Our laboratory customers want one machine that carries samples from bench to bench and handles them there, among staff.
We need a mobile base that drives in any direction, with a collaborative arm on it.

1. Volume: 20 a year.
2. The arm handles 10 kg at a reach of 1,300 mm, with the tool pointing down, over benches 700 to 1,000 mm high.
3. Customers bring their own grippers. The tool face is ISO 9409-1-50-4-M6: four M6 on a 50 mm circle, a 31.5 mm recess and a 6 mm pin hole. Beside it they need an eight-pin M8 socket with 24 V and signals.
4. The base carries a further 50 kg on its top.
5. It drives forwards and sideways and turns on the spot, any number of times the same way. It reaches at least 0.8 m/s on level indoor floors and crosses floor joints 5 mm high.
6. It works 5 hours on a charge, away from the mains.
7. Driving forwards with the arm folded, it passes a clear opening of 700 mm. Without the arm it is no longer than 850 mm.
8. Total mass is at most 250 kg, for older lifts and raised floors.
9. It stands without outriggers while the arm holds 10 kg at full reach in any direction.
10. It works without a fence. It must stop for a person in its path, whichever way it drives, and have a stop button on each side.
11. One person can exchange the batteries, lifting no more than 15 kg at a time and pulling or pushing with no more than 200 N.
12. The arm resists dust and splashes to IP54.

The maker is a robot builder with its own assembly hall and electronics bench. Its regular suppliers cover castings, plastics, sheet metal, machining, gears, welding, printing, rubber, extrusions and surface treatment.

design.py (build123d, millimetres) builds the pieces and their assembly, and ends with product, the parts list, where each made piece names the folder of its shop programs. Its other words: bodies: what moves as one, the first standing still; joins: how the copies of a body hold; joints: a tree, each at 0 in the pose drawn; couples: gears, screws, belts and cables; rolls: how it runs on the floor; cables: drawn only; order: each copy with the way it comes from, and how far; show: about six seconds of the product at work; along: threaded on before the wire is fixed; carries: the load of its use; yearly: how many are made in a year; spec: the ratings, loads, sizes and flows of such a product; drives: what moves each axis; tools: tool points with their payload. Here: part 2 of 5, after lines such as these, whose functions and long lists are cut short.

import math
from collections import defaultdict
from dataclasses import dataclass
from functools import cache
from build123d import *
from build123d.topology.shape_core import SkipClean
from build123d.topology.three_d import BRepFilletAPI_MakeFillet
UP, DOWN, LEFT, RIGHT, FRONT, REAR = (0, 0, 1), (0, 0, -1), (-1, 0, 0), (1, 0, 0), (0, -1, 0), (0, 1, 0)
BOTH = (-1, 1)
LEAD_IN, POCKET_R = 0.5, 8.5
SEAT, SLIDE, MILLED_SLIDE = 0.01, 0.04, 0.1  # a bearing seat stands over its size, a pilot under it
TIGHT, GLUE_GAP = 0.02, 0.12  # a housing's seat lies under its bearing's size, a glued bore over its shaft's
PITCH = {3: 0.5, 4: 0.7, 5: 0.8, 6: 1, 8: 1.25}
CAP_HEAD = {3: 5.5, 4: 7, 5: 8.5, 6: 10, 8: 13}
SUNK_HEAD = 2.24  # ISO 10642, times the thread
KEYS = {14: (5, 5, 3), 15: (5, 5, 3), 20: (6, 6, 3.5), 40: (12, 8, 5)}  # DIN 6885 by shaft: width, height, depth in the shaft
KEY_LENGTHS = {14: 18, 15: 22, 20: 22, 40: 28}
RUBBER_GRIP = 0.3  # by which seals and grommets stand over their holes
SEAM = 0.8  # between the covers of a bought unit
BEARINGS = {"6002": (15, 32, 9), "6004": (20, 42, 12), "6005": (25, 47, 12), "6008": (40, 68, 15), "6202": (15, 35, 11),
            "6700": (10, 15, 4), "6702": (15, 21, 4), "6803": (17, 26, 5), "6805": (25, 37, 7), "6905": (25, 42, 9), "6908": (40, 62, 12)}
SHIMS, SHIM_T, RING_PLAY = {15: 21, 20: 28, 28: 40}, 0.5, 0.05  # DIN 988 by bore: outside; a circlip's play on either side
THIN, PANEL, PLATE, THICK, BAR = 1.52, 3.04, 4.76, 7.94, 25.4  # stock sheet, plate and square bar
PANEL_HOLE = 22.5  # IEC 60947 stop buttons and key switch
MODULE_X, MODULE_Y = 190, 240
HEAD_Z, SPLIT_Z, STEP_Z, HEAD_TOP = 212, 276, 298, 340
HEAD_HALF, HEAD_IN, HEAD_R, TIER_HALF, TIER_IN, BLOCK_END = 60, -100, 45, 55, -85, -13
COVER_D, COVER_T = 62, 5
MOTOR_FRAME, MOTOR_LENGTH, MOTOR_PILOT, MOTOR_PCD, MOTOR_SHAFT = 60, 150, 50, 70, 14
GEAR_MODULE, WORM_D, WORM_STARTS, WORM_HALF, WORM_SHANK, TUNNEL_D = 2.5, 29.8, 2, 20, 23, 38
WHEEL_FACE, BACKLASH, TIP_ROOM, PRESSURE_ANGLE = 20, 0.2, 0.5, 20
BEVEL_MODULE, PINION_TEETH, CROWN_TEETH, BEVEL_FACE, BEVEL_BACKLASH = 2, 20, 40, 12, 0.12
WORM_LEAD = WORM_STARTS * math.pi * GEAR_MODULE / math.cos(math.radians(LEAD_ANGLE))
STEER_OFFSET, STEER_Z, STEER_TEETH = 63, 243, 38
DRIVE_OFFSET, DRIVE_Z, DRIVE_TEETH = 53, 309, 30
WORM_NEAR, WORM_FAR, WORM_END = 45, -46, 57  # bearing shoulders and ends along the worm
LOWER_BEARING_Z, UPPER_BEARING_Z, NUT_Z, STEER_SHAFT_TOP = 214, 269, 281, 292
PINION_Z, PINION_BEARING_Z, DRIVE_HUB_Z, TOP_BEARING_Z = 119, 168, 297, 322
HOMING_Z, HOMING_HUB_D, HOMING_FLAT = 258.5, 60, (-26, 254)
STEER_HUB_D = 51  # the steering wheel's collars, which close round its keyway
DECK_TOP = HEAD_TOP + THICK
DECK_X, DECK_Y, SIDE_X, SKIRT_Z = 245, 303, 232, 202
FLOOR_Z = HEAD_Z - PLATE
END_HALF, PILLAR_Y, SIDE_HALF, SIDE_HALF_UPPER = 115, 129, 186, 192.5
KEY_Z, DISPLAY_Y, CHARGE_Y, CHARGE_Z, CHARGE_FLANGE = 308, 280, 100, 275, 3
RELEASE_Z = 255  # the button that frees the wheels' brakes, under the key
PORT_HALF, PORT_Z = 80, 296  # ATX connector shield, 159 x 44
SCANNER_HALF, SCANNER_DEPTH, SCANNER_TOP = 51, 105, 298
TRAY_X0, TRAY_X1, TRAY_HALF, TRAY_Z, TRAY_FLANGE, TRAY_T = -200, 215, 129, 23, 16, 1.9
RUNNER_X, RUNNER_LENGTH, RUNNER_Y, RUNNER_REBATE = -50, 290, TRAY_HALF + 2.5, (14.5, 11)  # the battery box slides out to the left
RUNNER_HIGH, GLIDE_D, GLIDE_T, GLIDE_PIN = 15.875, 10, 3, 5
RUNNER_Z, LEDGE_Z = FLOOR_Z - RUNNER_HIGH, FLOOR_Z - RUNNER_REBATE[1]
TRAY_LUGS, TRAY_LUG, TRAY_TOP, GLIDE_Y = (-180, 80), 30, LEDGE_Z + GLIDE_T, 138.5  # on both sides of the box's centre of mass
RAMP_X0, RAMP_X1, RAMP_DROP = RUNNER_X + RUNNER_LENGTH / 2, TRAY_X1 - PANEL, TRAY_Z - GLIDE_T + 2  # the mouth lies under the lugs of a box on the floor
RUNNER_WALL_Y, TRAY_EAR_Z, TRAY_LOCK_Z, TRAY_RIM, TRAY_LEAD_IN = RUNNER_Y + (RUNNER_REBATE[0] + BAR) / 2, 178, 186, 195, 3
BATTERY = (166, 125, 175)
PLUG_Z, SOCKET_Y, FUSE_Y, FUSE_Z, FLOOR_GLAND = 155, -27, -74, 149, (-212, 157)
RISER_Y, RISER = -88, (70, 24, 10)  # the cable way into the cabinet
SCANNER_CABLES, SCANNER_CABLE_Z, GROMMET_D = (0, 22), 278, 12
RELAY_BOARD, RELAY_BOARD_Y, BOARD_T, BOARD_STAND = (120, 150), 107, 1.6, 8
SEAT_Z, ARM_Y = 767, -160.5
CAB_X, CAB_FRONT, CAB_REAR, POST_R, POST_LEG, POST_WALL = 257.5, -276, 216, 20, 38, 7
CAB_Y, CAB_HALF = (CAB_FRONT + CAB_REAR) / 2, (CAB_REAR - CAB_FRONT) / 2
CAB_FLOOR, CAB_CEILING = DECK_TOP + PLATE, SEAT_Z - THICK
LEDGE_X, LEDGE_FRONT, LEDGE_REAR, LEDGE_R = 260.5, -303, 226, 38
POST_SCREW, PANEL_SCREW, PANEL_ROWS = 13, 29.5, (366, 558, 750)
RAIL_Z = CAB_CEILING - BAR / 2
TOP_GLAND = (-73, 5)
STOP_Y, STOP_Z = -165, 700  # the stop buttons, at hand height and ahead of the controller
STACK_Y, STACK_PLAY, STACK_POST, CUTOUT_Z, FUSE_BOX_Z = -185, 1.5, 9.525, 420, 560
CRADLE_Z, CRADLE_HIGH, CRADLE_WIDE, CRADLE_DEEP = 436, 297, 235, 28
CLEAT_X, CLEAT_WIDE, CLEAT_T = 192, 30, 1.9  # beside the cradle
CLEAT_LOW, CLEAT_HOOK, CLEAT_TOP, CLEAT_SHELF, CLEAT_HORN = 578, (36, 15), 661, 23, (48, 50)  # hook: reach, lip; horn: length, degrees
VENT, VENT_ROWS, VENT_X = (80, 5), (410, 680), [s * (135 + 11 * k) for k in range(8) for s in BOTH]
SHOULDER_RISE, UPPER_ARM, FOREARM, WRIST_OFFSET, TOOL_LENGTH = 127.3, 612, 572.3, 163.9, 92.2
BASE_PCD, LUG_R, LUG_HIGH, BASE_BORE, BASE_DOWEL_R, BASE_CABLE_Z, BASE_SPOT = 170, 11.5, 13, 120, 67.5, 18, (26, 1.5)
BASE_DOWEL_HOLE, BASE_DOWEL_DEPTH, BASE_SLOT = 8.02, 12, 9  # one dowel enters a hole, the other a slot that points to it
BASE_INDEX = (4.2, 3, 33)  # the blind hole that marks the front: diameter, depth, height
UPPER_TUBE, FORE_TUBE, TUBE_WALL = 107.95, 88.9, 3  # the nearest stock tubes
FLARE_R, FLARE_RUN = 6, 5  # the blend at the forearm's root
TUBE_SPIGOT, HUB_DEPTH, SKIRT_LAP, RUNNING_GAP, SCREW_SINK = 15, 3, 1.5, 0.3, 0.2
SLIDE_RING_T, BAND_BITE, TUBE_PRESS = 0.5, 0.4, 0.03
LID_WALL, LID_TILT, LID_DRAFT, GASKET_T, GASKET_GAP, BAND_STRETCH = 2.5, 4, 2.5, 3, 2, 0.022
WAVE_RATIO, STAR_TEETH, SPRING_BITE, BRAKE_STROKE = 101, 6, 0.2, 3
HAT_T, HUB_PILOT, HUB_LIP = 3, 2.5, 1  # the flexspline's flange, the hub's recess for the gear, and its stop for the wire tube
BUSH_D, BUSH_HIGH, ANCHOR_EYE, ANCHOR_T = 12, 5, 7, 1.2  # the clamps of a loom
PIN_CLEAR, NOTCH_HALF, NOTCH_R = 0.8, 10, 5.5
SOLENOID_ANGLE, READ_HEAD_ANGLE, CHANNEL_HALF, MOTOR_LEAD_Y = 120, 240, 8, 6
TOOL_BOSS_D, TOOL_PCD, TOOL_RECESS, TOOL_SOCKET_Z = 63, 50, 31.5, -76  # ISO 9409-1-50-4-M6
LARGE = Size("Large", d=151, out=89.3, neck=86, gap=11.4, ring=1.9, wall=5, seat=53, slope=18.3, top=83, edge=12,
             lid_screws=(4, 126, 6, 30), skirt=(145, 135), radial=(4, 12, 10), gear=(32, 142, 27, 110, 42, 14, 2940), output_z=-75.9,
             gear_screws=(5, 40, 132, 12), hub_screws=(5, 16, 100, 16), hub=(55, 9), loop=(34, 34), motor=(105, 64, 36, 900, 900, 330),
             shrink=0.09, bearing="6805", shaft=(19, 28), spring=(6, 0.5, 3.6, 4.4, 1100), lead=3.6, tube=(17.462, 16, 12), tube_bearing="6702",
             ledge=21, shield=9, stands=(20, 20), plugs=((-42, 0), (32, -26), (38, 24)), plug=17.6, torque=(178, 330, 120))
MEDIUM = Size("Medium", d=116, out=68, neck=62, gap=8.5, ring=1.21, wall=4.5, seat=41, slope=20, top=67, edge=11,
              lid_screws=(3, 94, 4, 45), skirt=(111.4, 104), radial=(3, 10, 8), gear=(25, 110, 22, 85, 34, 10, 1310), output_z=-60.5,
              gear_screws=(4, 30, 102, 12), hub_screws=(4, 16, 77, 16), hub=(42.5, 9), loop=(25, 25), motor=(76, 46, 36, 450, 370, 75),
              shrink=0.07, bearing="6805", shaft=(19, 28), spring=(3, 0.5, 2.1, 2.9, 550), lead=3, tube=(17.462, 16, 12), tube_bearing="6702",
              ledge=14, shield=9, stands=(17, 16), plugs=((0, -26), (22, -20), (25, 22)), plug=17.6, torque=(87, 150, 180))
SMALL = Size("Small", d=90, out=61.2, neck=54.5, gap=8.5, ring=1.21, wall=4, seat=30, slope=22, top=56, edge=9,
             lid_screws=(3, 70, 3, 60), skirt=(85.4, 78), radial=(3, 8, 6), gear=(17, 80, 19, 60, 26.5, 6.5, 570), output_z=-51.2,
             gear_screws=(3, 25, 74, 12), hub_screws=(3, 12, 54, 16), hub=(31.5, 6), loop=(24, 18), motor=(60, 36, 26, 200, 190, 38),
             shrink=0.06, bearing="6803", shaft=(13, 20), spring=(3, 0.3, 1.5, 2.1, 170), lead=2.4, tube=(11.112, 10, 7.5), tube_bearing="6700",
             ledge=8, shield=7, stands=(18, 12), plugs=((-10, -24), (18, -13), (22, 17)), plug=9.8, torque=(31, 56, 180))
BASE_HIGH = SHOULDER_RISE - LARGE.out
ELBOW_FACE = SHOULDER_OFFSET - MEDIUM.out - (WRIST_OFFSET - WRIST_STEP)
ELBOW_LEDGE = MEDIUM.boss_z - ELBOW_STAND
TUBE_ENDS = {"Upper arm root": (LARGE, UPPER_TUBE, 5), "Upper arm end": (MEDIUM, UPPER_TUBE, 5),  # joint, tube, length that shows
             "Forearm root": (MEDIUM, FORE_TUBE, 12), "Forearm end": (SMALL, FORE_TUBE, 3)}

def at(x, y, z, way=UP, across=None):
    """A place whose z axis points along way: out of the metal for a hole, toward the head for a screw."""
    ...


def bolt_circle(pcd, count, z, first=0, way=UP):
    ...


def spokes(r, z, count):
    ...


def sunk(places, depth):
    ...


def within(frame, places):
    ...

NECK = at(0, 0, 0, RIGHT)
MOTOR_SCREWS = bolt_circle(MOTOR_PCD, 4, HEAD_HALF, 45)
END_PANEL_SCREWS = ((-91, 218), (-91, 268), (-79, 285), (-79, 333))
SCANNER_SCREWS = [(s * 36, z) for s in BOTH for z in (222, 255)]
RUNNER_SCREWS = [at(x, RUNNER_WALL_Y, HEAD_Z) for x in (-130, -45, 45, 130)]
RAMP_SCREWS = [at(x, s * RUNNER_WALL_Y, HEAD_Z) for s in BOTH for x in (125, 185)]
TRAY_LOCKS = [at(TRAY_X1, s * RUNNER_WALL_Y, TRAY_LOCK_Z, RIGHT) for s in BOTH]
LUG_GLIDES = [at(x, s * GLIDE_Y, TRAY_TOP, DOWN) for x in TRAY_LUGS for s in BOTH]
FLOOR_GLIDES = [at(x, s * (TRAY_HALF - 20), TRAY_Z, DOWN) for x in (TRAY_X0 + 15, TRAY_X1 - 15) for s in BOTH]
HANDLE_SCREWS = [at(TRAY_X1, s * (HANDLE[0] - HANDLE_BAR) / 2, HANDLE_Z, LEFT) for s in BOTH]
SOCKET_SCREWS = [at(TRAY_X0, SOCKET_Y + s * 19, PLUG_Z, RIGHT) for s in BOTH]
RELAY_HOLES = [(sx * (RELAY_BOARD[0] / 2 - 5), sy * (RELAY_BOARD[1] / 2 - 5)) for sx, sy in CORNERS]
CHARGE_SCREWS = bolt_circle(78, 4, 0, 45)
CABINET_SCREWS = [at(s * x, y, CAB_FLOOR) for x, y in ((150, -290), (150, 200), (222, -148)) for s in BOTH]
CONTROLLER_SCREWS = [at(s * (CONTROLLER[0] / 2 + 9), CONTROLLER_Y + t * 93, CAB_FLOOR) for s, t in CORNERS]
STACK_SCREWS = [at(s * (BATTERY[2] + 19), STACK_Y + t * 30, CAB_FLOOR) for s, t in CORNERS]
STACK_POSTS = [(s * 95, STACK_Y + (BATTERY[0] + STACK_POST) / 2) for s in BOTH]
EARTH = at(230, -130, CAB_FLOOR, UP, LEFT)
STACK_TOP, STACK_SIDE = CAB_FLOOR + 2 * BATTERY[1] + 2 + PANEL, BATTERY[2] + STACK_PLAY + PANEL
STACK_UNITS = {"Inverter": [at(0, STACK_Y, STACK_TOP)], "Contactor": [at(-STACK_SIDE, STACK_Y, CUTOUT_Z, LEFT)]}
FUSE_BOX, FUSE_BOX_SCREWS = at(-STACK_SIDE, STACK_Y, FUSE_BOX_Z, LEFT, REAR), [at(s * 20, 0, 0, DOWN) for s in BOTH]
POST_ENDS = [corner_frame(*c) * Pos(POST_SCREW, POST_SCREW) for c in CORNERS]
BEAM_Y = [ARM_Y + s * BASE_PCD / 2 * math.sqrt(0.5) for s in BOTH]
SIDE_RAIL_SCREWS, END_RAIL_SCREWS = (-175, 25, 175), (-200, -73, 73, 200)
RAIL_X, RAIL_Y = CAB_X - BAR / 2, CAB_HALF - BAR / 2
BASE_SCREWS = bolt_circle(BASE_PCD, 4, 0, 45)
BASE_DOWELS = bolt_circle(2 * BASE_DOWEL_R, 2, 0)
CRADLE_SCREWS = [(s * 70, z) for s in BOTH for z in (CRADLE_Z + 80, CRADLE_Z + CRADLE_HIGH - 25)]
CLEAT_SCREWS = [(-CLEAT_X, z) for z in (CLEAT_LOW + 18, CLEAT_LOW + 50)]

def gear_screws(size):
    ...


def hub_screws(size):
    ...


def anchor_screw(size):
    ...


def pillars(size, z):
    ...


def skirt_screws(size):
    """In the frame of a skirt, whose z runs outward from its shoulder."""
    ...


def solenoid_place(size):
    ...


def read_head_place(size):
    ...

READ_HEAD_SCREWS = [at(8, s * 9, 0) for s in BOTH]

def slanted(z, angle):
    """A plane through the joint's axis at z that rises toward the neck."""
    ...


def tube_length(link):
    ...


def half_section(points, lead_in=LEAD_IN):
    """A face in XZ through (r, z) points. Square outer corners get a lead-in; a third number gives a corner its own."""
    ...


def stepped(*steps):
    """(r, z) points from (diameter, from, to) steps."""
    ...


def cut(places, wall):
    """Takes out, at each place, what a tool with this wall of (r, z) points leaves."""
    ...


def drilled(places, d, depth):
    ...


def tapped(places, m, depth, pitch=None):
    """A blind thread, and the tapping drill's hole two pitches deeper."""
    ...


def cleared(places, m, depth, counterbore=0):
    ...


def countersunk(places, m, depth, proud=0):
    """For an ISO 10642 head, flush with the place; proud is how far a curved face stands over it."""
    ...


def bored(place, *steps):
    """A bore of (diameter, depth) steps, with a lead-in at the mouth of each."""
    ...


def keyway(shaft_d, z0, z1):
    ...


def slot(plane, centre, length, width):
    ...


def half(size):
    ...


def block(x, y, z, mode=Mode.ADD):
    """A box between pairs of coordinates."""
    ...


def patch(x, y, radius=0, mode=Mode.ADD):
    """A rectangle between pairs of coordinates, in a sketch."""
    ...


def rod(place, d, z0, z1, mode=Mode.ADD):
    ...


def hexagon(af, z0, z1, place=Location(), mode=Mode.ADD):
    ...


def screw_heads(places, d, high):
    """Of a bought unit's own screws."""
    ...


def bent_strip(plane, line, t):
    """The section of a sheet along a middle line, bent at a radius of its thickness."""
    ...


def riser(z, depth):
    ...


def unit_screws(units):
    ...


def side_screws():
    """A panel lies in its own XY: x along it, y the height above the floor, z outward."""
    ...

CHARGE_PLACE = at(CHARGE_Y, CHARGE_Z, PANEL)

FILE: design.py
@cache
def make_side_panel(charge_socket):
    with BuildPart() as part:
        with BuildSketch():
            patch(half(SIDE_HALF), (SKIRT_Z, HEAD_TOP - 0.3))
            patch(half(SIDE_HALF_UPPER), (STEP_Z + 0.5, HEAD_TOP - 0.3))
        extrude(amount=PANEL)
        countersunk(side_screws(), 4, PANEL)
        if charge_socket:
            drilled([CHARGE_PLACE], 29, PANEL)
            drilled(within(CHARGE_PLACE, CHARGE_SCREWS), 3, PANEL)
    return part.part


def end_screws():
    return [at(s * (MODULE_X + x), z, PANEL) for s in BOTH for x, z in END_PANEL_SCREWS]


@cache
def make_end_panel(front):
    with BuildPart() as part:
        with BuildSketch():
            patch(half(END_HALF + 3), (SKIRT_Z, HEAD_TOP - 0.3))
            with Locations([(s * (MODULE_X - offset), z) for s in BOTH for offset, z in ((STEER_OFFSET, STEER_Z), (DRIVE_OFFSET, DRIVE_Z))]):
                Circle(COVER_D / 2 + 0.5, mode=Mode.SUBTRACT)
            if front:
                patch(half(PORT_HALF), (PORT_Z, HEAD_TOP), mode=Mode.SUBTRACT)
        extrude(amount=PANEL)
        cleared(end_screws(), 3, PANEL)
        if front:
            cleared([at(x, z, PANEL) for x, z in SCANNER_SCREWS], 5, PANEL)
            drilled([at(x, SCANNER_CABLE_Z, PANEL) for x in SCANNER_CABLES], GROMMET_D, PANEL)
        else:
            drilled([at(0, z, PANEL) for z in (KEY_Z, RELEASE_Z)], PANEL_HOLE, PANEL)
    return part.part


@cache
def make_scanner_bracket():
    with BuildPart() as part:
        with BuildSketch():
            patch(half(SCANNER_HALF), (SKIRT_Z, PORT_Z - 1), 3)
        extrude(amount=PANEL)
        cleared([at(x, z, PANEL) for x, z in SCANNER_SCREWS], 5, PANEL)
        drilled([at(x, SCANNER_CABLE_Z, PANEL) for x in SCANNER_CABLES], GROMMET_D, PANEL)
    return part.part


@cache
def make_battery_runner():
    with BuildPart() as part:
        block(half(RUNNER_LENGTH / 2), (RUNNER_Y, RUNNER_Y + BAR), (RUNNER_Z, FLOOR_Z))
        block(half(RUNNER_LENGTH / 2), (RUNNER_Y, RUNNER_Y + RUNNER_REBATE[0]), (LEDGE_Z, FLOOR_Z), Mode.SUBTRACT)
        drilled(sunk(RUNNER_SCREWS, PLATE), 5, RUNNER_HIGH)
    return part.part


def ramp_outline(y, z, over=0):
    """From the floor plate down to a slope that starts at the runner's end, at z; over lets it run out all round."""
    slope = RAMP_DROP / (RAMP_X1 - RAMP_X0)
    with BuildSketch(Plane.XZ.offset(-y)) as sketch:
        Polygon((RAMP_X0 - over, z + slope * over), (RAMP_X1 + over, z - RAMP_DROP - slope * over), (RAMP_X1 + over, FLOOR_Z + 2 * over), (RAMP_X0 - over, FLOOR_Z + 2 * over), align=None)
    return sketch.sketch


@cache
def make_ramp(side):
    """Lets the battery box down to the floor, and lifts it into its runner again. Its end face is the box's stop"""
    if side < 0:
        return mirror(make_ramp(1), Plane.XZ)
    with BuildPart() as part:
        extrude(ramp_outline(RUNNER_Y, RUNNER_Z), BAR, dir=REAR)
        extrude(ramp_outline(RUNNER_Y, LEDGE_Z, 1), RUNNER_REBATE[0], dir=REAR, mode=Mode.SUBTRACT)
        tapped(sunk(RAMP_SCREWS[2:], PLATE), 5, 9)
        tapped(sunk(TRAY_LOCKS[1:], PANEL), 5, 12)
    return part.part


@cache
def make_battery_box():
    """A trough that hangs on four lugs, each on a glide. Its outer end comes down on the floor before the outer lugs leave the ramps,
    so that its weight always lies between two supports, and it cannot cock."""
    t = TRAY_T
    y, low, high, lip = TRAY_HALF - t / 2, TRAY_Z + t / 2, TRAY_TOP + t / 2, TRAY_HALF + TRAY_FLANGE
    with BuildPart() as part:
        extrude(bent_strip(Plane.YZ.offset(TRAY_X0 + t), [(-y, TRAY_RIM), (-y, low), (y, low), (y, TRAY_RIM)], t), RAMP_X1 - TRAY_X0 - t, dir=RIGHT)
        for x in TRAY_LUGS:
            for s in BOTH:
                extrude(bent_strip(Plane.YZ.offset(x - TRAY_LUG / 2), [(s * y, TRAY_RIM), (s * y, high), (s * lip, high)], t), TRAY_LUG, dir=RIGHT)
        chamfer([e for e in part.edges().filter_by(Axis.Z) if abs(e.center().Y) > lip - 0.01], TRAY_LEAD_IN)
        drilled(LUG_GLIDES + FLOOR_GLIDES, GLIDE_PIN + 0.1, t)
    return part.part


def tray_end(x):
    with BuildSketch(Plane.YZ.offset(x)) as sketch:
        patch(half(TRAY_HALF), (TRAY_Z, TRAY_RIM))
        fillet(sketch.vertices().group_by(Axis.Y)[0], 2 * TRAY_T)
    return sketch.sketch


@cache
def make_handle_plate():
    """Welded to the trough's floor and both sides. Its ears stop on the ramps, and are screwed to them."""
    with BuildPart() as part:
        extrude(tray_end(RAMP_X1), PANEL, dir=RIGHT)
        block((RAMP_X1, TRAY_X1), half(RUNNER_Y + BAR), (TRAY_EAR_Z, TRAY_RIM))
        cleared(TRAY_LOCKS, 5, PANEL)
        cleared(sunk(HANDLE_SCREWS, -PANEL), 6, PANEL)
    return part.part


@cache
def make_socket_plate():
    """Welded to the trough's floor and both sides."""
    with BuildPart() as part:
        extrude(tray_end(TRAY_X0), TRAY_T, dir=RIGHT)
        cleared(sunk(SOCKET_SCREWS, -TRAY_T), 3, TRAY_T)
        drilled([at(TRAY_X0, SOCKET_Y, PLUG_Z, LEFT)], 20, TRAY_T)
        drilled([at(TRAY_X0, FUSE_Y, FUSE_Z, LEFT)], 16.5, TRAY_T)
    return part.part


PADS = {"Battery pad": (43, 240, 80), "Front pad": (12, 300, 200)}  # thick, wide, high


@cache
def make_pad(name):
    """Foam, drawn at its free thickness, that the batteries squeeze"""
    with BuildPart() as part:
        Box(*PADS[name], align=(Align.MIN, Align.CENTER, Align.MIN))
    return part.part


# ---- Cabinet
def post_screws():
    return [end * at(0, 0, DECK_TOP, DOWN) for end in POST_ENDS]


def hoop_screws():
    return [place * at(0, 0, -PLATE, DOWN) for place in STACK_SCREWS] + [at(x, y, DECK_TOP, DOWN) for x, y in STACK_POSTS]


@cache
def make_cabinet_base():
    with BuildPart() as part:
        with BuildSketch(Plane.XY.offset(DECK_TOP)):
            patch(half(LEDGE_X), (LEDGE_FRONT, LEDGE_REAR), LEDGE_R)
        extrude(amount=PLATE)
        riser(CAB_FLOOR, PLATE)
        countersunk(CABINET_SCREWS, 6, PLATE)
        countersunk(post_screws(), 5, PLATE)
        countersunk(hoop_screws(), 4, PLATE)
        drilled(CONTROLLER_SCREWS, 6, PLATE)
        drilled([EARTH], 4, PLATE)
    return part.part


def post_section():
    with BuildSketch() as sketch:
        web = POST_R + 1
        Polygon((0, 0), (POST_LEG, 0), (POST_LEG, POST_WALL), (web, POST_WALL), (web, web), (POST_WALL, web), (POST_WALL, POST_LEG), (0, POST_LEG), align=None)
        for corner, radius in (((0, 0), POST_R), ((web, web), 8), ((web, POST_WALL), 3), ((POST_WALL, web), 3)):
            fillet(sketch.vertices().sort_by_distance(corner)[0], radius)
    return sketch.sketch


@cache
def make_post():
    with BuildPart() as part:
        extrude(Pos(0, 0, CAB_FLOOR) * post_section(), CAB_CEILING - CAB_FLOOR, dir=UP)
        tapped([at(POST_SCREW, POST_SCREW, CAB_CEILING), at(POST_SCREW, POST_SCREW, CAB_FLOOR, DOWN)], 5, 14)
        drilled([place for z in PANEL_ROWS for place in (at(PANEL_SCREW, 0, z, FRONT), at(0, PANEL_SCREW, z, LEFT))], 4, POST_WALL)
    return part.part


def rail_length(reach):
    return 2 * (reach - POST_LEG) - 0.5


@cache
def make_end_rail():
    """Under the top plate's front and rear edge"""
    with BuildPart() as part:
        Box(rail_length(CAB_X), BAR, BAR)
        tapped([at(x, 0, BAR / 2) for x in END_RAIL_SCREWS], 5, 10)
        tapped([at(0, -BAR / 2, PANEL_ROWS[-1] - RAIL_Z, FRONT)], 4, 9)
    return part.part


@cache
def make_side_rail(side):
    """Under the top plate's side, carrying the arm's beams"""
    if side < 0:
        return mirror(make_side_rail(1), Plane.YZ)
    with BuildPart() as part:
        Box(BAR, rail_length(CAB_HALF), BAR)
        tapped([at(0, y, BAR / 2) for y in SIDE_RAIL_SCREWS], 5, 10)
        tapped([at(BAR / 2, 0, PANEL_ROWS[-1] - RAIL_Z, RIGHT)], 4, 9)
        countersunk([at(BAR / 2, y - CAB_Y, 0, RIGHT) for y in BEAM_Y], 6, BAR)
    return part.part


BEAM_LENGTH = 2 * (CAB_X - BAR)


@cache
def make_arm_beam():
    """Takes two of the arm's screws"""
    with BuildPart() as part:
        Box(BEAM_LENGTH, BAR, BAR)
        drilled([at(s * (BEAM_Y[1] - ARM_Y), 0, BAR / 2) for s in BOTH], 8, BAR)
        tapped([at(s * BEAM_LENGTH / 2, 0, 0, (s, 0, 0)) for s in BOTH], 6, 14)
    return part.part


ARM_SEAT = Pos(0, ARM_Y, SEAT_Z)


def top_screws():
    return ([end * at(0, 0, SEAT_Z) for end in POST_ENDS] + [at(s * RAIL_X, CAB_Y + y, SEAT_Z) for s in BOTH for y in SIDE_RAIL_SCREWS]
            + [at(x, CAB_Y + s * RAIL_Y, SEAT_Z) for s in BOTH for x in END_RAIL_SCREWS])


@cache
def make_cabinet_top():
    with BuildPart() as part:
        with BuildSketch(Plane.XY.offset(CAB_CEILING)):
            patch(half(CAB_X), (CAB_FRONT, CAB_REAR), POST_R)
        extrude(amount=THICK)
        countersunk(top_screws(), 5, THICK)
        cleared(within(ARM_SEAT, BASE_SCREWS), 8, THICK)
        drilled(within(ARM_SEAT, BASE_DOWELS), 7.98, THICK)
        drilled([at(*TOP_GLAND, SEAT_Z)], 20, THICK)  # M20 x 1.5 gland
    return part.part


def panel_screws(reach):
    return [at(s * (reach - PANEL_SCREW), z, PANEL) for s in BOTH for z in PANEL_ROWS] + [at(0, PANEL_ROWS[-1], PANEL)]


def stop_place(side):
    """On a cabinet side; side is -1 on the right and 1 on the left."""
    return at(side * (STOP_Y - CAB_Y), STOP_Z, PANEL)


PENDANT_CABLE_Z = 368


@cache
def make_cabinet_panel(reach, rear=False, side=0):
    with BuildPart() as part:
        with BuildSketch():
            patch(half(reach - POST_R), (CAB_FLOOR + 0.5, CAB_CEILING + 2), 2)
            if rear:
                with Locations([(x, z) for x in VENT_X for z in VENT_ROWS]):
                    SlotOverall(*VENT, rotation=90, mode=Mode.SUBTRACT)
        extrude(amount=PANEL)
        countersunk(panel_screws(reach), 4, PANEL)
        if side:
            drilled([stop_place(side)], PANEL_HOLE, PANEL)
        if rear:
            drilled([at(x, z, PANEL) for x, z in CRADLE_SCREWS + CLEAT_SCREWS], 3, PANEL)
            drilled([at(0, PENDANT_CABLE_Z, PANEL)], 16.5, PANEL)  # M16 x 1.5 gland
    return part.part


STACK_FOOT, STACK_WIDE, STACK_SHELF = 30, 90, (320, 124)


@cache
def make_battery_frame():
    """A hoop that the second set of batteries slides into, base to base. Its straps leave their terminals free toward the side panels,
    and its top carries the inverter"""
    with BuildPart() as part:
        x, foot, low, high = STACK_SIDE - PANEL / 2, BATTERY[2] + STACK_FOOT, CAB_FLOOR + PANEL / 2, STACK_TOP - PANEL / 2
        extrude(bent_strip(Plane.XZ.offset(-STACK_Y), [(-foot, low), (-x, low), (-x, high), (x, high), (x, low), (foot, low)], PANEL), STACK_WIDE / 2, both=True)
        with BuildSketch(Plane.XY.offset(STACK_TOP)):
            with Locations((0, STACK_Y)):
                Rectangle(*STACK_SHELF)
            for x, y in STACK_POSTS:
                patch((x - BAR / 2, x + BAR / 2), (STACK_Y, y + STACK_POST / 2 + 1))
        extrude(amount=-PANEL)
        cleared([at(x, y, STACK_TOP) for x, y in STACK_POSTS], 4, PANEL)
        drilled(sunk(STACK_SCREWS, -PANEL), CLINCH_SHANK, PANEL)
        drilled(unit_screws(STACK_UNITS), 4, PANEL)
        countersunk(within(FUSE_BOX, sunk(FUSE_BOX_SCREWS, -PANEL)), 4, PANEL)
    return part.part


@cache
def make_battery_post():
    with BuildPart() as part:
        block(half(BAR / 2), half(STACK_POST / 2), (CAB_FLOOR, STACK_TOP - PANEL))
        tapped([at(0, 0, STACK_TOP - PANEL), at(0, 0, CAB_FLOOR, DOWN)], 4, 9)
    return part.part


CRADLE_LIP, CRADLE_HOOK, CRADLE_RETURN = 18, 150, 14


@cache
def make_pendant_cradle():
    """The pendant slides in from above, behind the returns of both cheeks."""
    with BuildPart() as part:
        back, front = THIN / 2, CRADLE_DEEP - THIN / 2
        hook = [(CRADLE_Z + CRADLE_HIGH, back), (CRADLE_Z + THIN / 2, back), (CRADLE_Z + THIN / 2, front), (CRADLE_Z + CRADLE_LIP, front)]
        extrude(bent_strip(Plane.YZ, hook, THIN), CRADLE_HOOK / 2, both=True)
        side, edge = (CRADLE_WIDE - THIN) / 2, CRADLE_WIDE / 2 - CRADLE_RETURN
        cheeks = [(-edge, front), (-side, front), (-side, back), (side, back), (side, front), (edge, front)]
        extrude(bent_strip(Plane.XZ.offset(-CRADLE_Z - CRADLE_HIGH), cheeks, THIN), CRADLE_HIGH - 4 * THIN, dir=FRONT)
        cleared([at(x, z, THIN) for x, z in CRADLE_SCREWS], 3, THIN)
    return part.part


def cleat_line():
    """(height, distance from the panel) along the cleat's middle."""
    (reach, lip), (horn, angle), back = CLEAT_HOOK, CLEAT_HORN, CLEAT_T / 2
    tip = CLEAT_TOP + horn * math.sin(math.radians(angle)), CLEAT_SHELF + horn * math.cos(math.radians(angle))
    return [(CLEAT_LOW - lip, reach), (CLEAT_LOW, reach), (CLEAT_LOW, back), (CLEAT_TOP, back), (CLEAT_TOP, CLEAT_SHELF), tip]


@cache
def make_cable_cleat():
    """The pendant's lead hangs on its horn; the lower hook keeps the hank from swinging."""
    with BuildPart() as part:
        extrude(bent_strip(Plane.YZ.offset(-CLEAT_X), cleat_line(), CLEAT_T), CLEAT_WIDE / 2, both=True)
        cleared([at(x, z, CLEAT_T) for x, z in CLEAT_SCREWS], 3, CLEAT_T)
    return part.part


@cache
def make_relay_board():
    """Stop circuit, fuses and 24 V distribution"""
    with BuildPart() as part:
        with BuildSketch():
            Rectangle(*RELAY_BOARD)
        extrude(amount=BOARD_T)
        drilled([at(x, y, BOARD_T) for x, y in RELAY_HOLES], 3.2, BOARD_T)
    return part.part


# ---- Arm: housings and lids
@cache
def tee(d):
    """Barrel and neck, with a blend that is tight in the crotches and wide on the flanks."""
    r = d / 2
    barrel = Solid.make_cylinder(r, 2 * d, Plane((0, 0, -d), x_dir=LEFT, z_dir=UP))
    quarters = Wire([Edge.make_circle(r - 0.5, Plane.YZ, 90 * k, 90 * k + 90) for k in range(4)])
    with SkipClean():
        body = barrel.fuse(Solid.extrude(Face(quarters), (2 * d, 0, 0))).solid()
    blend = BRepFilletAPI_MakeFillet(body.wrapped)
    blend.Add(body.edges().filter_by(GeomType.BSPLINE)[0].wrapped)
    for k in range(1, 5):
        crease = Edge(blend.Edge(1, k))
        blend.SetRadius(*(1.5 if abs((crease @ u).Z) > r / 2 else 0.75 * r for u in (0, 1)), 1, k)
    return Compound.cast(blend.Shape()).solid()


def skin(size, bottom, neck, top=0):
    """The tee between its output end, its neck's shoulder and the lid's seat."""
    body = tee(size.d) & Solid.make_box(2 * size.d, 2 * size.d, 2 * size.d, Plane((neck - 2 * size.d, -size.d, bottom)))
    return body.solid().split(slanted(size.seat, size.slope).offset(top - GASKET_GAP / 2), Keep.BOTTOM)


def skirt(size, frame):
    """The collar that takes a hub, under ring and band; frame stands on its shoulder."""
    outside, inside = size.skirt
    add(frame * Solid.revolve(half_section([(0, 0), (outside / 2, 0, 0), (outside / 2, size.skirt_length), (0, size.skirt_length)]), 360, Axis.Z))
    bored(frame * at(0, 0, size.skirt_length), (inside, size.skirt_length + HUB_DEPTH))
    countersunk(within(frame, skirt_screws(size)), size.radial[0], (outside - inside) / 2 + 0.5, 2 * SCREW_SINK)


def neck_room(size, reach, z0, z1, wall_r):
    """The cored room in the neck, round the barrel's wall that stands between z0 and z1."""
    room = NECK * Solid.make_cylinder(size.skirt[1] / 2 - 3, reach)
    return room.cut(Solid.make_cylinder(wall_r, z1 - z0, Plane((0, 0, z0))))


def cable_channel(size):
    return Solid.make_box(size.r + 3 - size.motor[0] / 2 + 5, 2 * CHANNEL_HALF, size.ledge + 6, Plane((size.motor[0] / 2 - 5, -CHANNEL_HALF, -4)))


def housing_bore(size):
    """(diameter, from, to) of the turned steps, from the output end to the lid."""
    lip = size.end + SKIRT_LAP + 0.8
    return ((size.skirt[0] + 0.8, size.end, lip), (size.gear[1] + SLIDE, lip, size.gear_top), (BEARINGS[size.bearing][1] - 3, size.gear_top, size.bearing_z),
            (size.bearing_seat, size.bearing_z, size.web_top), (size.motor[0] - 4, size.web_top, size.stack_z),
            (size.motor[0], size.stack_z, size.ledge), (2 * size.room_r, size.ledge, size.top))


def bore_wall(steps):
    """The wall of a stepped bore, with a lead-in on each edge."""
    far = steps[0][0] / 2 + 20
    wall = half_section([*stepped(*steps), (far, steps[-1][2], 0), (far, steps[0][1], 0)], 0.4)
    return Face(Wire.make_polygon([(0, 0, steps[0][1]), (far - 1, 0, steps[0][1]), (far - 1, 0, steps[-1][2]), (0, 0, steps[-1][2])])) - wall


@cache
def make_housing(size):
    with BuildPart() as part:
        add(skin(size, size.end, size.neck))
        skirt(size, NECK * Pos(0, 0, size.neck))
        add(neck_room(size, size.neck, -size.d, size.ledge, size.r), mode=Mode.SUBTRACT)
        add(cable_channel(size), mode=Mode.SUBTRACT)
        revolve(bore_wall(housing_bore(size)), Axis.Z, mode=Mode.SUBTRACT)
        tapped(sunk(gear_screws(size), size.gear[2]), size.gear_screws[0], size.gear_screws[1] - size.gear[2] + 1.5)
        tapped(pillars(size, size.ledge), size.lid_screws[0], 8.5)
    return part.part


ELBOW_SKIRT = at(0, 0, -ELBOW_FACE, DOWN)
ELBOW_RING = 7  # the ledge that the lid's standoffs stand on


def elbow_bore():
    size = MEDIUM
    return ((size.skirt[1] - 4, -ELBOW_FACE, ELBOW_LEDGE - ELBOW_RING), (82, ELBOW_LEDGE - ELBOW_RING, ELBOW_LEDGE), (2 * size.room_r, ELBOW_LEDGE, size.top))


@cache
def make_elbow():
    """The forearm's first piece: an empty tee with two skirts."""
    size = MEDIUM
    with BuildPart() as part:
        add(skin(size, -ELBOW_FACE, size.neck))
        skirt(size, NECK * Pos(0, 0, size.neck))
        skirt(size, ELBOW_SKIRT)
        add(neck_room(size, size.neck, ELBOW_LEDGE - ELBOW_RING, ELBOW_LEDGE, size.room_r + 1), mode=Mode.SUBTRACT)
        cut([Location()], stepped(*elbow_bore()))
        drilled(pillars(size, ELBOW_LEDGE), 3, ELBOW_RING)
    return part.part


def dome(size, wall):
    """A cone that stands upright on the neck's side, and leans in from the seat's lowest point."""
    foot = slanted(size.seat - size.r * math.tan(math.radians(size.slope)), -LID_DRAFT)
    with BuildPart() as part:
        with BuildSketch(foot.offset(-size.d / 10)):
            Circle(size.r - wall + size.d / 10 * math.tan(math.radians(LID_DRAFT)))
        extrude(amount=size.d, taper=LID_DRAFT)
        split(bisect_by=slanted(size.top - wall, LID_TILT), keep=Keep.BOTTOM)
        fillet(part.faces().sort_by(Axis.Z)[-1].edges(), size.edge - wall)
    return part.part


LID_SCREW = 8


def lid_screws(size):
    return pillars(size, size.boss_z + 2.5)


@cache
def make_lid(size):
    m, seat = size.lid_screws[0], slanted(size.seat, size.slope)
    with BuildPart() as bead:
        rod(Location(), size.d + 2.2, -20, size.top)
        split(bisect_by=seat.offset(-GASKET_GAP / 2), keep=Keep.TOP)
        split(bisect_by=seat.offset(3), keep=Keep.BOTTOM)
        fillet(bead.faces().filter_by(GeomType.PLANE).sort_by(Axis.Z)[-1].edges(), 0.8)
    with BuildPart() as room:
        add(dome(size, LID_WALL))
        for place in pillars(size, size.boss_z):
            rod(place, 2 * m + 4, 0, 30, Mode.SUBTRACT)
    with BuildPart() as part:
        add(dome(size, 0))
        split(bisect_by=seat.offset(GASKET_GAP / 2), keep=Keep.TOP)
        add(bead.part.cut(Solid.make_cylinder(size.r + 0.2, size.d).split(seat.offset(GASKET_GAP / 2), Keep.BOTTOM)))
        add(room.part, mode=Mode.SUBTRACT)
        for place in pillars(size, size.boss_z):
            if (place.position - seat.origin).dot(seat.z_dir) < 2 * GASKET_GAP:  # a boss that reaches below the rim
                rod(place, 2 * m + 4, 0, 5)
        cleared(sunk(lid_screws(size), -20), m, 23, 20)
    return part.part


@cache
def make_gasket(size):
    """Closed-cell foam, drawn at its free thickness; the lid squeezes it by a third"""
    stretch = 1 / math.cos(math.radians(size.slope))
    with BuildPart() as part:
        with BuildSketch():
            Ellipse((size.r - 0.2) * stretch, size.r - 0.2)
            Ellipse(size.room_r * stretch + 0.4, size.room_r + 0.2, mode=Mode.SUBTRACT)
        extrude(amount=GASKET_T / 2, both=True)
    return part.part


@cache
def make_gap_ring(size):
    with BuildPart() as part:
        revolve(half_section(stepped((size.d, 0, size.ring), (size.skirt[0] + 0.3, size.ring, 0)), 0), Axis.Z)
    return part.part


@cache
def make_slide_ring(size):
    """Seals a joint's gap: the band presses it against the housing's turning face"""
    with BuildPart() as part:
        revolve(half_section(stepped((size.d, 0, SLIDE_RING_T), (size.skirt[0] + 0.3, SLIDE_RING_T, 0)), 0), Axis.Z)
    return part.part


def band_width(size, on_tube):
    return size.skirt_length - RUNNING_GAP if on_tube else size.gap - size.ring - SLIDE_RING_T + BAND_BITE


@cache
def make_band(size, on_tube):
    """Stretched over a ring of screws; its bore and its width are drawn at the free size."""
    with BuildPart() as part:
        revolve(half_section(stepped((size.d, 0, band_width(size, on_tube)), (round(size.skirt[0] * (1 - BAND_STRETCH), 1), band_width(size, on_tube), 0)), 0), Axis.Z)
    return part.part

# ---- Arm: inside a joint
def hub_threads(size, frame=Location()):
    m, length, count = size.radial
    grip = (size.skirt[0] - size.skirt[1]) / 2 - SCREW_SINK
    tapped(within(frame, spokes(size.skirt[1] / 2, size.screw_line, count)), m, round(length - grip + 2 * PITCH[m], 1))


@cache
def make_hub(size):
    """Centred on the gear's output and bolted to it; its rim enters the next link's skirt."""
    with BuildPart() as part:
        low, top, stop = -size.out - HUB_DEPTH, size.output_z + HUB_PILOT, size.hub_web + HUB_LIP
        revolve(half_section(stepped((size.skirt[1] - SLIDE, low, top), (size.gear[3] + SLIDE, top, size.output_z), (size.tube[1], size.output_z, stop),
                                     (size.tube[2], stop, size.hub_web), (2 * size.hub[0], size.hub_web, low))), Axis.Z)
        drilled([anchor_screw(size)], 3, size.hub[1])
        cleared(hub_screws(size), size.hub_screws[0], size.hub[1])
        hub_threads(size, Pos(0, 0, -size.out))
    return part.part


@cache
def make_wire_tube(size):
    """Shields the wires from the rotor, and brings the output's angle up to its encoder: pressed into the hub, and borne in the rotor shaft."""
    (d, foot, bore), low, collar, neck = size.tube, size.hub_web + HUB_LIP, size.output_z + 0.5, size.tube_bearing_z - 0.5
    with BuildPart() as part:
        revolve(half_section(stepped((foot + TUBE_PRESS, low, collar), (d, collar, neck), (size.journal, neck, size.tube_top), (bore, size.tube_top, low)), 0.3), Axis.Z)
    return part.part


@cache
def make_rotor_shaft(size):
    (bore, star), seat, d, (nose, low, shoulder) = size.shaft, size.motor[2], size.shaft_d + SEAT, size.wave_seat
    groove, tube_seat = (size.ring_z - RING_PLAY, size.ledge - size.circlip[2]), BEARINGS[size.tube_bearing][1] - TIGHT / 2
    with BuildPart() as part:
        revolve(half_section(stepped((nose + SEAT, low, shoulder), (d, shoulder, size.web_top), (star, size.web_top, size.web_top + 1.5), (seat + 3, size.web_top + 1.5, size.stack_z),
                                     (seat - SLIDE, size.stack_z, size.spring_z), (star - SLIDE, size.spring_z, size.ledge), (d, size.ledge, size.shaft_top),
                                     (tube_seat, size.shaft_top, size.tube_bearing_z), (bore, size.tube_bearing_z, low)), 0.3), Axis.Z)
        revolve(half_section(stepped((size.circlip[0], *groove), (star + 1, *groove[::-1])), 0), Axis.Z, mode=Mode.SUBTRACT)  # DIN 471
    return part.part


@cache
def make_brake_star(size):
    tip = size.pin_r + 2.5
    with BuildPart() as part:
        with BuildSketch():
            Circle(tip)
            with PolarLocations(1.04 * tip, STAR_TEETH):
                Circle(0.42 * tip, mode=Mode.SUBTRACT)
            Circle(size.shaft[1] / 2 + 0.1, mode=Mode.SUBTRACT)
        extrude(amount=THIN)
    return part.part


def shield_notch(size):
    return size.motor[0] / 2 - 3


@cache
def make_end_shield(size):
    _, outside, width = BEARINGS[size.bearing]
    with BuildPart() as part:
        revolve(half_section(stepped((2 * size.room_r - 0.06, size.ledge, size.shield_top), (outside - 3, size.shield_top, size.ledge + width), (size.bearing_seat, size.ledge + width, size.ledge))), Axis.Z)
        with BuildSketch(Plane.XY.offset(size.ledge)):
            patch((shield_notch(size), size.r + 10), half(NOTCH_HALF), NOTCH_R)
        extrude(amount=size.shield, mode=Mode.SUBTRACT)
        cleared(pillars(size, size.shield_top), size.lid_screws[0], size.shield)
        drilled([solenoid_place(size)], 8, size.shield)
        drilled(within(read_head_place(size), READ_HEAD_SCREWS), 3, size.shield)
    return part.part


def board_notch(size):
    return size.board_r - 10


@cache
def make_drive_board(size):
    with BuildPart() as part:
        with BuildSketch():
            Circle(size.board_r)
            Circle(BUSH_D / 2, mode=Mode.SUBTRACT)
            patch((board_notch(size), size.r + 10), half(NOTCH_HALF), 2, Mode.SUBTRACT)
        extrude(amount=BOARD_T)
        drilled(pillars(size, BOARD_T), size.lid_screws[0] + 0.25, BOARD_T)
    return part.part


# ---- Arm: base, tubes and tool flange
def base_outline():
    with BuildSketch() as foot:
        Circle(LARGE.r)
        with PolarLocations(BASE_PCD / 2, 4, 45):
            Circle(LUG_R)
            with Locations((-LUG_R, 0)):
                Rectangle(2 * LUG_R, 2 * LUG_R)
        fillet([v for v in foot.vertices() if abs(math.hypot(v.X, v.Y) - LARGE.r) < 0.01 and abs(v.Y) > 1], POCKET_R)
    return foot.sketch


def base_slot():
    return slot(Plane.YX, (0, -BASE_DOWEL_R), BASE_SLOT, BASE_DOWEL_HOLE)


@cache
def make_arm_base():
    with BuildPart() as part:
        extrude(base_outline(), LUG_HIGH, dir=UP)
        rod(Location(), LARGE.d, 0, BASE_HIGH)
        skirt(LARGE, Pos(0, 0, BASE_HIGH))
        drilled([at(0, 0, BASE_HIGH)], BASE_BORE, BASE_HIGH)
        cleared(sunk(BASE_SCREWS, -LUG_HIGH), 8, LUG_HIGH)
        drilled([at(BASE_DOWEL_R, 0, 0, DOWN)], BASE_DOWEL_HOLE, BASE_DOWEL_DEPTH)
        extrude(base_slot(), BASE_DOWEL_DEPTH, dir=UP, mode=Mode.SUBTRACT)
        index, depth, z = BASE_INDEX
        cut([at(0, -LARGE.r, z, FRONT)], [*stepped((index, 0, -depth)), (0, -depth - 0.3 * index)])
        drilled([at(0, LARGE.r, BASE_CABLE_Z, REAR)], *BASE_SPOT)
        drilled([at(0, LARGE.r, BASE_CABLE_Z, REAR)], 20, 20)  # M20 x 1.5
    return part.part


@cache
def make_tube_end(name):
    """A hub for the neck's skirt, flaring into a spigot for the tube. Pilot, shoulder and threads are cut in line on the welded link."""
    size, tube, shows = TUBE_ENDS[name]
    face, spigot = size.skirt_length, tube - 2 * TUBE_WALL - 0.2
    rim, bore = max(size.skirt[0], tube), min(2 * size.hub[0] - 3, spigot - 8)
    blended = shows > 2 * FLARE_RUN
    foot = face + shows - (FLARE_RUN if blended else 1)
    flare = [(rim / 2, face + 2), (tube / 2, foot)] if rim > tube else []
    with BuildPart() as part:
        revolve(half_section([*stepped((size.skirt[1] - MILLED_SLIDE, 0.5 - HUB_DEPTH, face)), (rim / 2, face), *flare, (tube / 2, face + shows),
                              *stepped((spigot, face + shows, face + shows + TUBE_SPIGOT), (bore, face + shows + TUBE_SPIGOT, 0.5 - HUB_DEPTH))]), Axis.Z)
        if blended:
            fillet(part.edges().filter_by(GeomType.CIRCLE).filter_by_position(Axis.Z, foot - 0.01, foot + 0.01), FLARE_R)
        hub_threads(size)
    return part.part


@cache
def make_tube(link):
    d = TUBE_ENDS[f"{link} root"][1]
    with BuildPart() as part:
        revolve(half_section(stepped((d, 0, tube_length(link)), (d - 2 * TUBE_WALL, tube_length(link), 0)), 0), Axis.Z)
    return part.part


TOOL_SOCKET = at(5 - SMALL.r, 0, TOOL_SOCKET_Z, LEFT)
TOOL_ROOM_Z, TOOL_NOTCH = TOOL_SOCKET_Z - 6, ((-20, 7.5), half(11), 5)
TOOL_LEDGE_Z, TOOL_BOARD_D, NYLON_T = -SMALL.out - 9, 64, 0.5
TOOL_BOARD_Z, TOOL_BOARD_SCREWS = TOOL_LEDGE_Z + NYLON_T, bolt_circle(52, 2, TOOL_LEDGE_Z, 90)


@cache
def make_tool_flange():
    size, face, top = SMALL, -TOOL_LENGTH, -SMALL.out
    with BuildPart() as part:
        revolve(half_section([*stepped((TOOL_RECESS, face + 6, face), (TOOL_BOSS_D, face, face + 6)), (size.r, face + 6, 3), (size.r, top), (0, top), (0, face + 6)]), Axis.Z)
        skirt(size, Pos(0, 0, top))
        cut([Location()], stepped((TOOL_BOARD_D + 2, top, TOOL_LEDGE_Z), (38, TOOL_LEDGE_Z, TOOL_ROOM_Z)))
        tapped(TOOL_BOARD_SCREWS, 3, 5)
        tapped(bolt_circle(TOOL_PCD, 4, face, 45, DOWN), 6, 10)
        drilled([at(TOOL_PCD / 2, 0, face, DOWN)], 6.02, 6.5)
        with BuildSketch(Plane(TOOL_SOCKET)):
            patch(*TOOL_NOTCH)
        extrude(amount=6, mode=Mode.SUBTRACT)
        cut([TOOL_SOCKET], stepped((8, 0, -10), (7, -10, -23)))  # M8 x 1
    return part.part


@cache
def make_tool_board():
    """Gives the tool's socket 0, 12 or 24 V, two outputs, two inputs and two analogue inputs"""
    with BuildPart() as part:
        with BuildSketch():
            Circle(TOOL_BOARD_D / 2)
        extrude(amount=BOARD_T)
        drilled(sunk(TOOL_BOARD_SCREWS, TOOL_LEDGE_Z - BOARD_T), 3.2, BOARD_T)
    return part.part


# ---- Bought: standard parts
def ring(outside, inside, z0, z1, lead_in=0.0):
    with BuildPart() as part:
        revolve(half_section(stepped((outside, z0, z1), (inside, z1, z0)), lead_in), Axis.Z)
    return part.part


@cache
def make_cap_screw(m, length):
    with BuildPart() as part:
        revolve(half_section([(0, -length), (m / 2, -length, 0.12 * m), (m / 2, 0), (CAP_HEAD[m] / 2, 0, 0), (CAP_HEAD[m] / 2, m, 0.08 * m), (0, m)]), Axis.Z)
        hexagon({3: 2.5, 4: 3, 5: 4, 6: 5, 8: 6}[m], 0.45 * m, m, mode=Mode.SUBTRACT)
    return part.part


@cache
def make_sunk_screw(m, length):
    with BuildPart() as part:
        revolve(half_section([(0, -length), (m / 2, -length, 0.1 * m), (m / 2, -0.62 * m), (SUNK_HEAD * m / 2, 0), (0, 0)]), Axis.Z)
        hexagon({3: 2, 4: 2.5, 5: 3, 6: 4}[m], -0.44 * m, 0, mode=Mode.SUBTRACT)
    return part.part


@cache
def make_washer(bore, outside, thickness):
    return ring(outside, bore, 0, thickness)


@cache
def make_dowel(d, length):
    with BuildPart() as part:
        revolve(half_section([(0, 0), *stepped((d, 0, length)), (0, length)], d / 10), Axis.Z)
    return part.part


@cache
def make_inner_ring(number):
    bore, outside, width = BEARINGS[number]
    return ring(bore + 0.32 * (outside - bore), bore, 0, width, 0.2)


@cache
def make_outer_ring(number):
    """With the balls and shields."""
    bore, outside, width = BEARINGS[number]
    land, shield = outside - 0.32 * (outside - bore), bore + 0.32 * (outside - bore) + 0.2
    with BuildPart() as part:
        revolve(half_section([(land / 2, 0), (outside / 2, 0, 0.2), (outside / 2, width, 0.2), (land / 2, width), (land / 2, width - 0.3), *stepped((shield, width - 0.3, 0.3)), (land / 2, 0.3)], 0), Axis.Z)
    return part.part


@cache
def make_lip_seal(shaft, outside, width):
    rim = (outside + RUBBER_GRIP) / 2
    with BuildPart() as part:
        revolve(half_section([(shaft / 2 + 0.6, 0), (rim, 0, 0.3), (rim, width), (rim - 1, width), (rim - 1, 1.2),
                              (shaft / 2 + 1.6, 1.2), (shaft / 2 + 1.2, width - 0.5), (shaft / 2 - 0.15, width - 1)], 0), Axis.Z)
    return part.part


@cache
def make_key(shaft_d):
    width, height, depth = KEYS[shaft_d]
    with BuildPart() as part:
        extrude(slot(Plane.YZ.offset(shaft_d / 2 - depth), (0, 0), KEY_LENGTHS[shaft_d], width), height, dir=RIGHT)
    return part.part


@cache
def make_lock_nut():
    with BuildPart() as part:
        revolve(half_section([(20, 0), (25, 0), (29, 2.3), (29, 9), (20, 9)], 0), Axis.Z)
        with PolarLocations(29, 4):
            Box(5, 6, 20, mode=Mode.SUBTRACT)
    return part.part


STANDOFF_AF, STANDOFF_STUD = {3: 5.5, 4: 7}, 6


@cache
def make_standoff(m, length, stud):
    with BuildPart() as part:
        hexagon(STANDOFF_AF[m], 0, length)
        rod(Location(), m, -stud, 0)
        drilled([at(0, 0, length)], m, min(length - 1, 9))
    return part.part


@cache
def make_panel_nut(d):
    with BuildPart() as part:
        hexagon(d + 5, 0, 4)
        drilled([at(0, 0, 4)], d, 4)
    return part.part


GLANDS = {16: 9, 20: 10}  # thread: cable


@cache
def make_gland(d):
    with BuildPart() as part:
        revolve(half_section([(0, -8), *stepped((d, -8, 0), (d + 1, 0, 19)), (d / 2 + 1.5, 19), (d / 2 + 1, 22), (d / 2 - 2, 25), (0, 25)], 0), Axis.Z)
        hexagon(d + 3, 0, 4)
        hexagon(d + 3, 8, 19)
        drilled([at(0, 0, 25)], GLANDS[d] + 0.2, 33)
    return part.part


@cache
def make_grommet():
    with BuildPart() as part:
        revolve(half_section(stepped((GROMMET_D + RUBBER_GRIP, -6, 0), (GROMMET_D + 4, 0, 1.5), (GROMMET_D - 3.5, 1.5, -6)), 0.4), Axis.Z)
    return part.part


@cache
def make_riser_grommet():
    with BuildPart() as part:
        for grown, z0, z1, mode in ((RUBBER_GRIP / 2, HEAD_TOP, CAB_FLOOR, Mode.ADD), (1.5, CAB_FLOOR, CAB_FLOOR + 1.5, Mode.ADD), (-1.5, HEAD_TOP, CAB_FLOOR + 1.5, Mode.SUBTRACT)):
            with BuildSketch(Plane.XY.offset(z0)):
                RectangleRounded(RISER[0] + 2 * grown, RISER[1] + 2 * grown, RISER[2] + grown)
            extrude(amount=z1 - z0, mode=mode)
    return part.part


CLINCH_SHANK = 5.4


@cache
def make_clinch_nut():
    with BuildPart() as part:
        revolve(half_section(stepped((CLINCH_SHANK, -0.9, 0), (7.9, 0, 2), (4, 2, -0.9)), 0), Axis.Z)
    return part.part


@cache
def make_clinch_stud():
    with BuildPart() as part:
        revolve(half_section([(0, 0), (2, 0), (2, 12, 0.48), (0, 12)], 0), Axis.Z)
    return part.part


@cache
def make_nut():
    with BuildPart() as part:
        hexagon(7, 0, 3.2)
        drilled([at(0, 0, 3.2)], 4, 3.2)
    return part.part


LUG_T, LUG_BARREL = 0.8, (8.5, 10)


@cache
def make_earth_lug():
    with BuildPart() as part:
        rod(Location(), 8, 0, LUG_T)
        block((0, LUG_BARREL[0]), half(1.8), (0, LUG_T))
        rod(Pos(LUG_BARREL[0], 0), 4, 0, LUG_BARREL[1])
        drilled([at(0, 0, LUG_T)], 4.3, LUG_T)
    return part.part


# ---- Bought: wheel module
MOTOR_PLUG = (HEAD_HALF + 112, HEAD_HALF + 142)
MOTOR_ROTOR = (30, HEAD_HALF + 15, HEAD_HALF + 80)
MOTOR_SEAMS, MOTOR_FLUTE, MOTOR_CAP_D = (HEAD_HALF + 102, HEAD_HALF + 143), 17, 52


@cache
def make_servo_case():
    with BuildPart() as part:
        side = MOTOR_FRAME / 2
        with BuildSketch(Plane.XY.offset(HEAD_HALF)):
            RectangleRounded(MOTOR_FRAME, MOTOR_FRAME, 4)
        extrude(amount=MOTOR_LENGTH)
        with BuildSketch(Plane.XY.offset(HEAD_HALF + 6)):
            with GridLocations(MOTOR_FRAME, MOTOR_FRAME, 2, 2):
                RectangleRounded(21, 21, 5)
            with GridLocations(MOTOR_FRAME, 2 * MOTOR_FLUTE, 2, 2):
                Circle(1)
            with GridLocations(2 * MOTOR_FLUTE, MOTOR_FRAME, 2, 2):
                Circle(1)
        extrude(amount=MOTOR_LENGTH, mode=Mode.SUBTRACT)
        with BuildSketch(*(Plane.XY.offset(z) for z in MOTOR_SEAMS)):  # of brake and encoder cover
            Rectangle(MOTOR_FRAME + 2, MOTOR_FRAME + 2)
            Rectangle(MOTOR_FRAME - SEAM, MOTOR_FRAME - SEAM, mode=Mode.SUBTRACT)
        extrude(amount=SEAM, mode=Mode.SUBTRACT)
        with BuildSketch(Plane.XY.offset(HEAD_HALF + MOTOR_LENGTH)):  # round its end cap
            Circle(MOTOR_CAP_D / 2)
            Circle(MOTOR_CAP_D / 2 - SEAM, mode=Mode.SUBTRACT)
        extrude(amount=-SEAM, mode=Mode.SUBTRACT)
        rod(Location(), MOTOR_PILOT, WORM_END, HEAD_HALF)
        rod(Location(), 36, WORM_END, WORM_END + 1, Mode.SUBTRACT)
        cut([Location()], stepped((MOTOR_SHAFT + 0.2, WORM_END, MOTOR_ROTOR[1] - 0.1), (MOTOR_ROTOR[0] + 0.4, MOTOR_ROTOR[1] - 0.1, MOTOR_ROTOR[2] + 0.1)))
        block((-side - 2, -side), half(15), MOTOR_PLUG)
        block((-side - 12, -side), half(10), MOTOR_PLUG)
        screw_heads([at(-side - 2, s * 12.6, z, LEFT) for s in BOTH for z in (MOTOR_PLUG[0] + 4, MOTOR_PLUG[1] - 4)], 4.5, 2)
        cleared(sunk(MOTOR_SCREWS, -6), 4, 6)
    return part.part


@cache
def make_servo_shaft():
    with BuildPart() as part:
        revolve(half_section([(0, HEAD_HALF - 30), *stepped((MOTOR_SHAFT, HEAD_HALF - 30, MOTOR_ROTOR[1]), MOTOR_ROTOR), (0, MOTOR_ROTOR[2])]), Axis.Z)
        add(Pos(0, 0, WORM_END - 10) * make_key(MOTOR_SHAFT))
    return part.part


WORM_TIP, WORM_ROOT = WORM_D / 2 + GEAR_MODULE, WORM_D / 2 - 1.25 * GEAR_MODULE
WORM_COLLAR, WORM_COLLAR_D, WORM_BORE_END, WORM_KEYWAY = WORM_NEAR - 4, 30, 27, 21


def worm_gap(r):
    """The groove's width at a radius."""
    return WORM_LEAD / WORM_STARTS / 2 + 2 * (r - WORM_D / 2) * math.tan(math.radians(PRESSURE_ANGLE))


def worm_blank():
    return half_section([(0, -WORM_END), *stepped((15 + SEAT, -WORM_END, WORM_FAR), (WORM_SHANK, WORM_FAR, -WORM_HALF - 3)),
                         (WORM_TIP, 3 - WORM_HALF), (WORM_TIP, WORM_HALF - 3),
                         *stepped((WORM_SHANK, WORM_HALF + 3, WORM_COLLAR)), (WORM_COLLAR_D / 2, WORM_COLLAR, 0), (WORM_COLLAR_D / 2, WORM_NEAR),
                         *stepped((25 + SEAT, WORM_NEAR, WORM_END), (MOTOR_SHAFT + 0.02, WORM_END, WORM_BORE_END)), (0, WORM_BORE_END)])


@cache
def make_worm():
    """Right-handed, two starts; its hollow end takes the motor's shaft"""
    with BuildPart() as part:
        revolve(worm_blank(), Axis.Z)
        outer = WORM_TIP + 0.3
        groove = half_section([(r, s * worm_gap(r) / 2) for r, s in ((WORM_ROOT, -1), (outer, -1), (outer, 1), (WORM_ROOT, 1))], 0)
        turn = Solid.sweep(groove, Edge.make_helix(WORM_LEAD, WORM_LEAD, WORM_D / 2), is_frenet=True)
        for k in range(-4, 3):
            add(Pos(0, 0, k * WORM_LEAD / WORM_STARTS) * turn, mode=Mode.SUBTRACT, clean=False)
        keyway(MOTOR_SHAFT, WORM_END - WORM_KEYWAY, WORM_END)
    return part.part


def pitch_of(teeth):
    """A worm wheel's pitch radius."""
    return WORM_LEAD / WORM_STARTS * teeth / math.tau


def rim_of(teeth):
    """A worm wheel's outside diameter."""
    return 2 * pitch_of(teeth) + 2.5 * GEAR_MODULE


def tooth_gap(teeth, offset, z):
    """What the worm's thread sweeps out of a wheel's rim, next to the tooth on the x axis."""
    pitch_r, hob_r = pitch_of(teeth), WORM_TIP + TIP_ROOM

    def flank(r, height, side):
        reach = []
        for turn in (k / 200 for k in range(-160, 161)):
            across = offset - r * math.cos(turn)
            if math.hypot(across, height) < hob_r + 1:
                along = r * math.sin(turn) - WORM_LEAD * math.atan2(height, across) / math.tau
                reach.append(side * turn - (side * along - (worm_gap(math.hypot(across, height)) - BACKLASH) / 2) / pitch_r)
        angle = side * min(reach) + (side < 0) * math.tau / teeth
        return Vector(r * math.cos(angle), r * math.sin(angle), z + height)

    def section(height):
        root, top = offset - math.sqrt(hob_r ** 2 - height ** 2), rim_of(teeth) / 2 + 0.3
        rising, falling = ([flank(root + (top - root) * k / 4, height, side) for k in range(5)][::side] for side in (1, -1))
        return Wire([Edge.make_spline(rising), Edge.make_line(rising[-1], falling[0]), Edge.make_spline(falling), Edge.make_line(falling[-1], rising[0])])
    return Solid.make_loft([section((WHEEL_FACE + 1) * k / 6) for k in range(-3, 4)])


def throated_rim(teeth, offset, z):
    """Hollows a wheel's rim to its worm, and cuts the teeth that wrap round it."""
    with BuildSketch(Plane.XZ) as throat, Locations((offset, z)):
        Circle(WORM_ROOT + TIP_ROOM)
    revolve(throat.sketch, Axis.Z, mode=Mode.SUBTRACT)
    gap = tooth_gap(teeth, offset, z)
    add([Rot(0, 0, 360 * k / teeth) * gap for k in range(teeth)], mode=Mode.SUBTRACT, clean=False)


@cache
def make_steering_wheel():
    """Bronze worm wheel; the flat on its hub trips the homing switch"""
    low, z0, z1, neck = LOWER_BEARING_Z + BEARINGS["6008"][2], STEER_Z - WHEEL_FACE / 2, STEER_Z + WHEEL_FACE / 2, UPPER_BEARING_Z - 5
    with BuildPart() as part:
        revolve(half_section(stepped((STEER_HUB_D, low, z0), (rim_of(STEER_TEETH), z0, z1), (HOMING_HUB_D, z1, neck), (STEER_HUB_D, neck, UPPER_BEARING_Z),
                                     (40 + SLIDE, UPPER_BEARING_Z, low))), Axis.Z)
        block((-HOMING_HUB_D, HOMING_FLAT[0]), half(20), (HOMING_FLAT[1], UPPER_BEARING_Z), Mode.SUBTRACT)
        keyway(40, LOWER_BEARING_Z, UPPER_BEARING_Z)
        throated_rim(STEER_TEETH, STEER_OFFSET, STEER_Z)
    return part.part


@cache
def make_drive_wheel():
    """Bronze worm wheel"""
    z0, z1 = DRIVE_Z - WHEEL_FACE / 2, DRIVE_Z + WHEEL_FACE / 2
    with BuildPart() as part:
        revolve(half_section(stepped((30, DRIVE_HUB_Z, z0), (rim_of(DRIVE_TEETH), z0, z1), (24, z1, TOP_BEARING_Z), (15 + SLIDE, TOP_BEARING_Z, DRIVE_HUB_Z))), Axis.Z)
        keyway(15, DRIVE_HUB_Z, TOP_BEARING_Z)
        throated_rim(DRIVE_TEETH, DRIVE_OFFSET, DRIVE_Z)
    return part.part


BEVEL_CONE = BEVEL_MODULE * math.hypot(PINION_TEETH, CROWN_TEETH) / 2  # from the apex to the heel
BEVEL_TOE = 1 - BEVEL_FACE / BEVEL_CONE


def bevel_root(teeth, share):
    """(r, z) on the root cone of a bevel gear whose apex is the origin; share is 1 at the heel."""
    cone = math.asin(BEVEL_MODULE * teeth / 2 / BEVEL_CONE)
    depth = 1.25 * BEVEL_MODULE
    return share * (BEVEL_CONE * math.sin(cone) - depth * math.cos(cone)), share * (BEVEL_CONE * math.cos(cone) + depth * math.sin(cone))
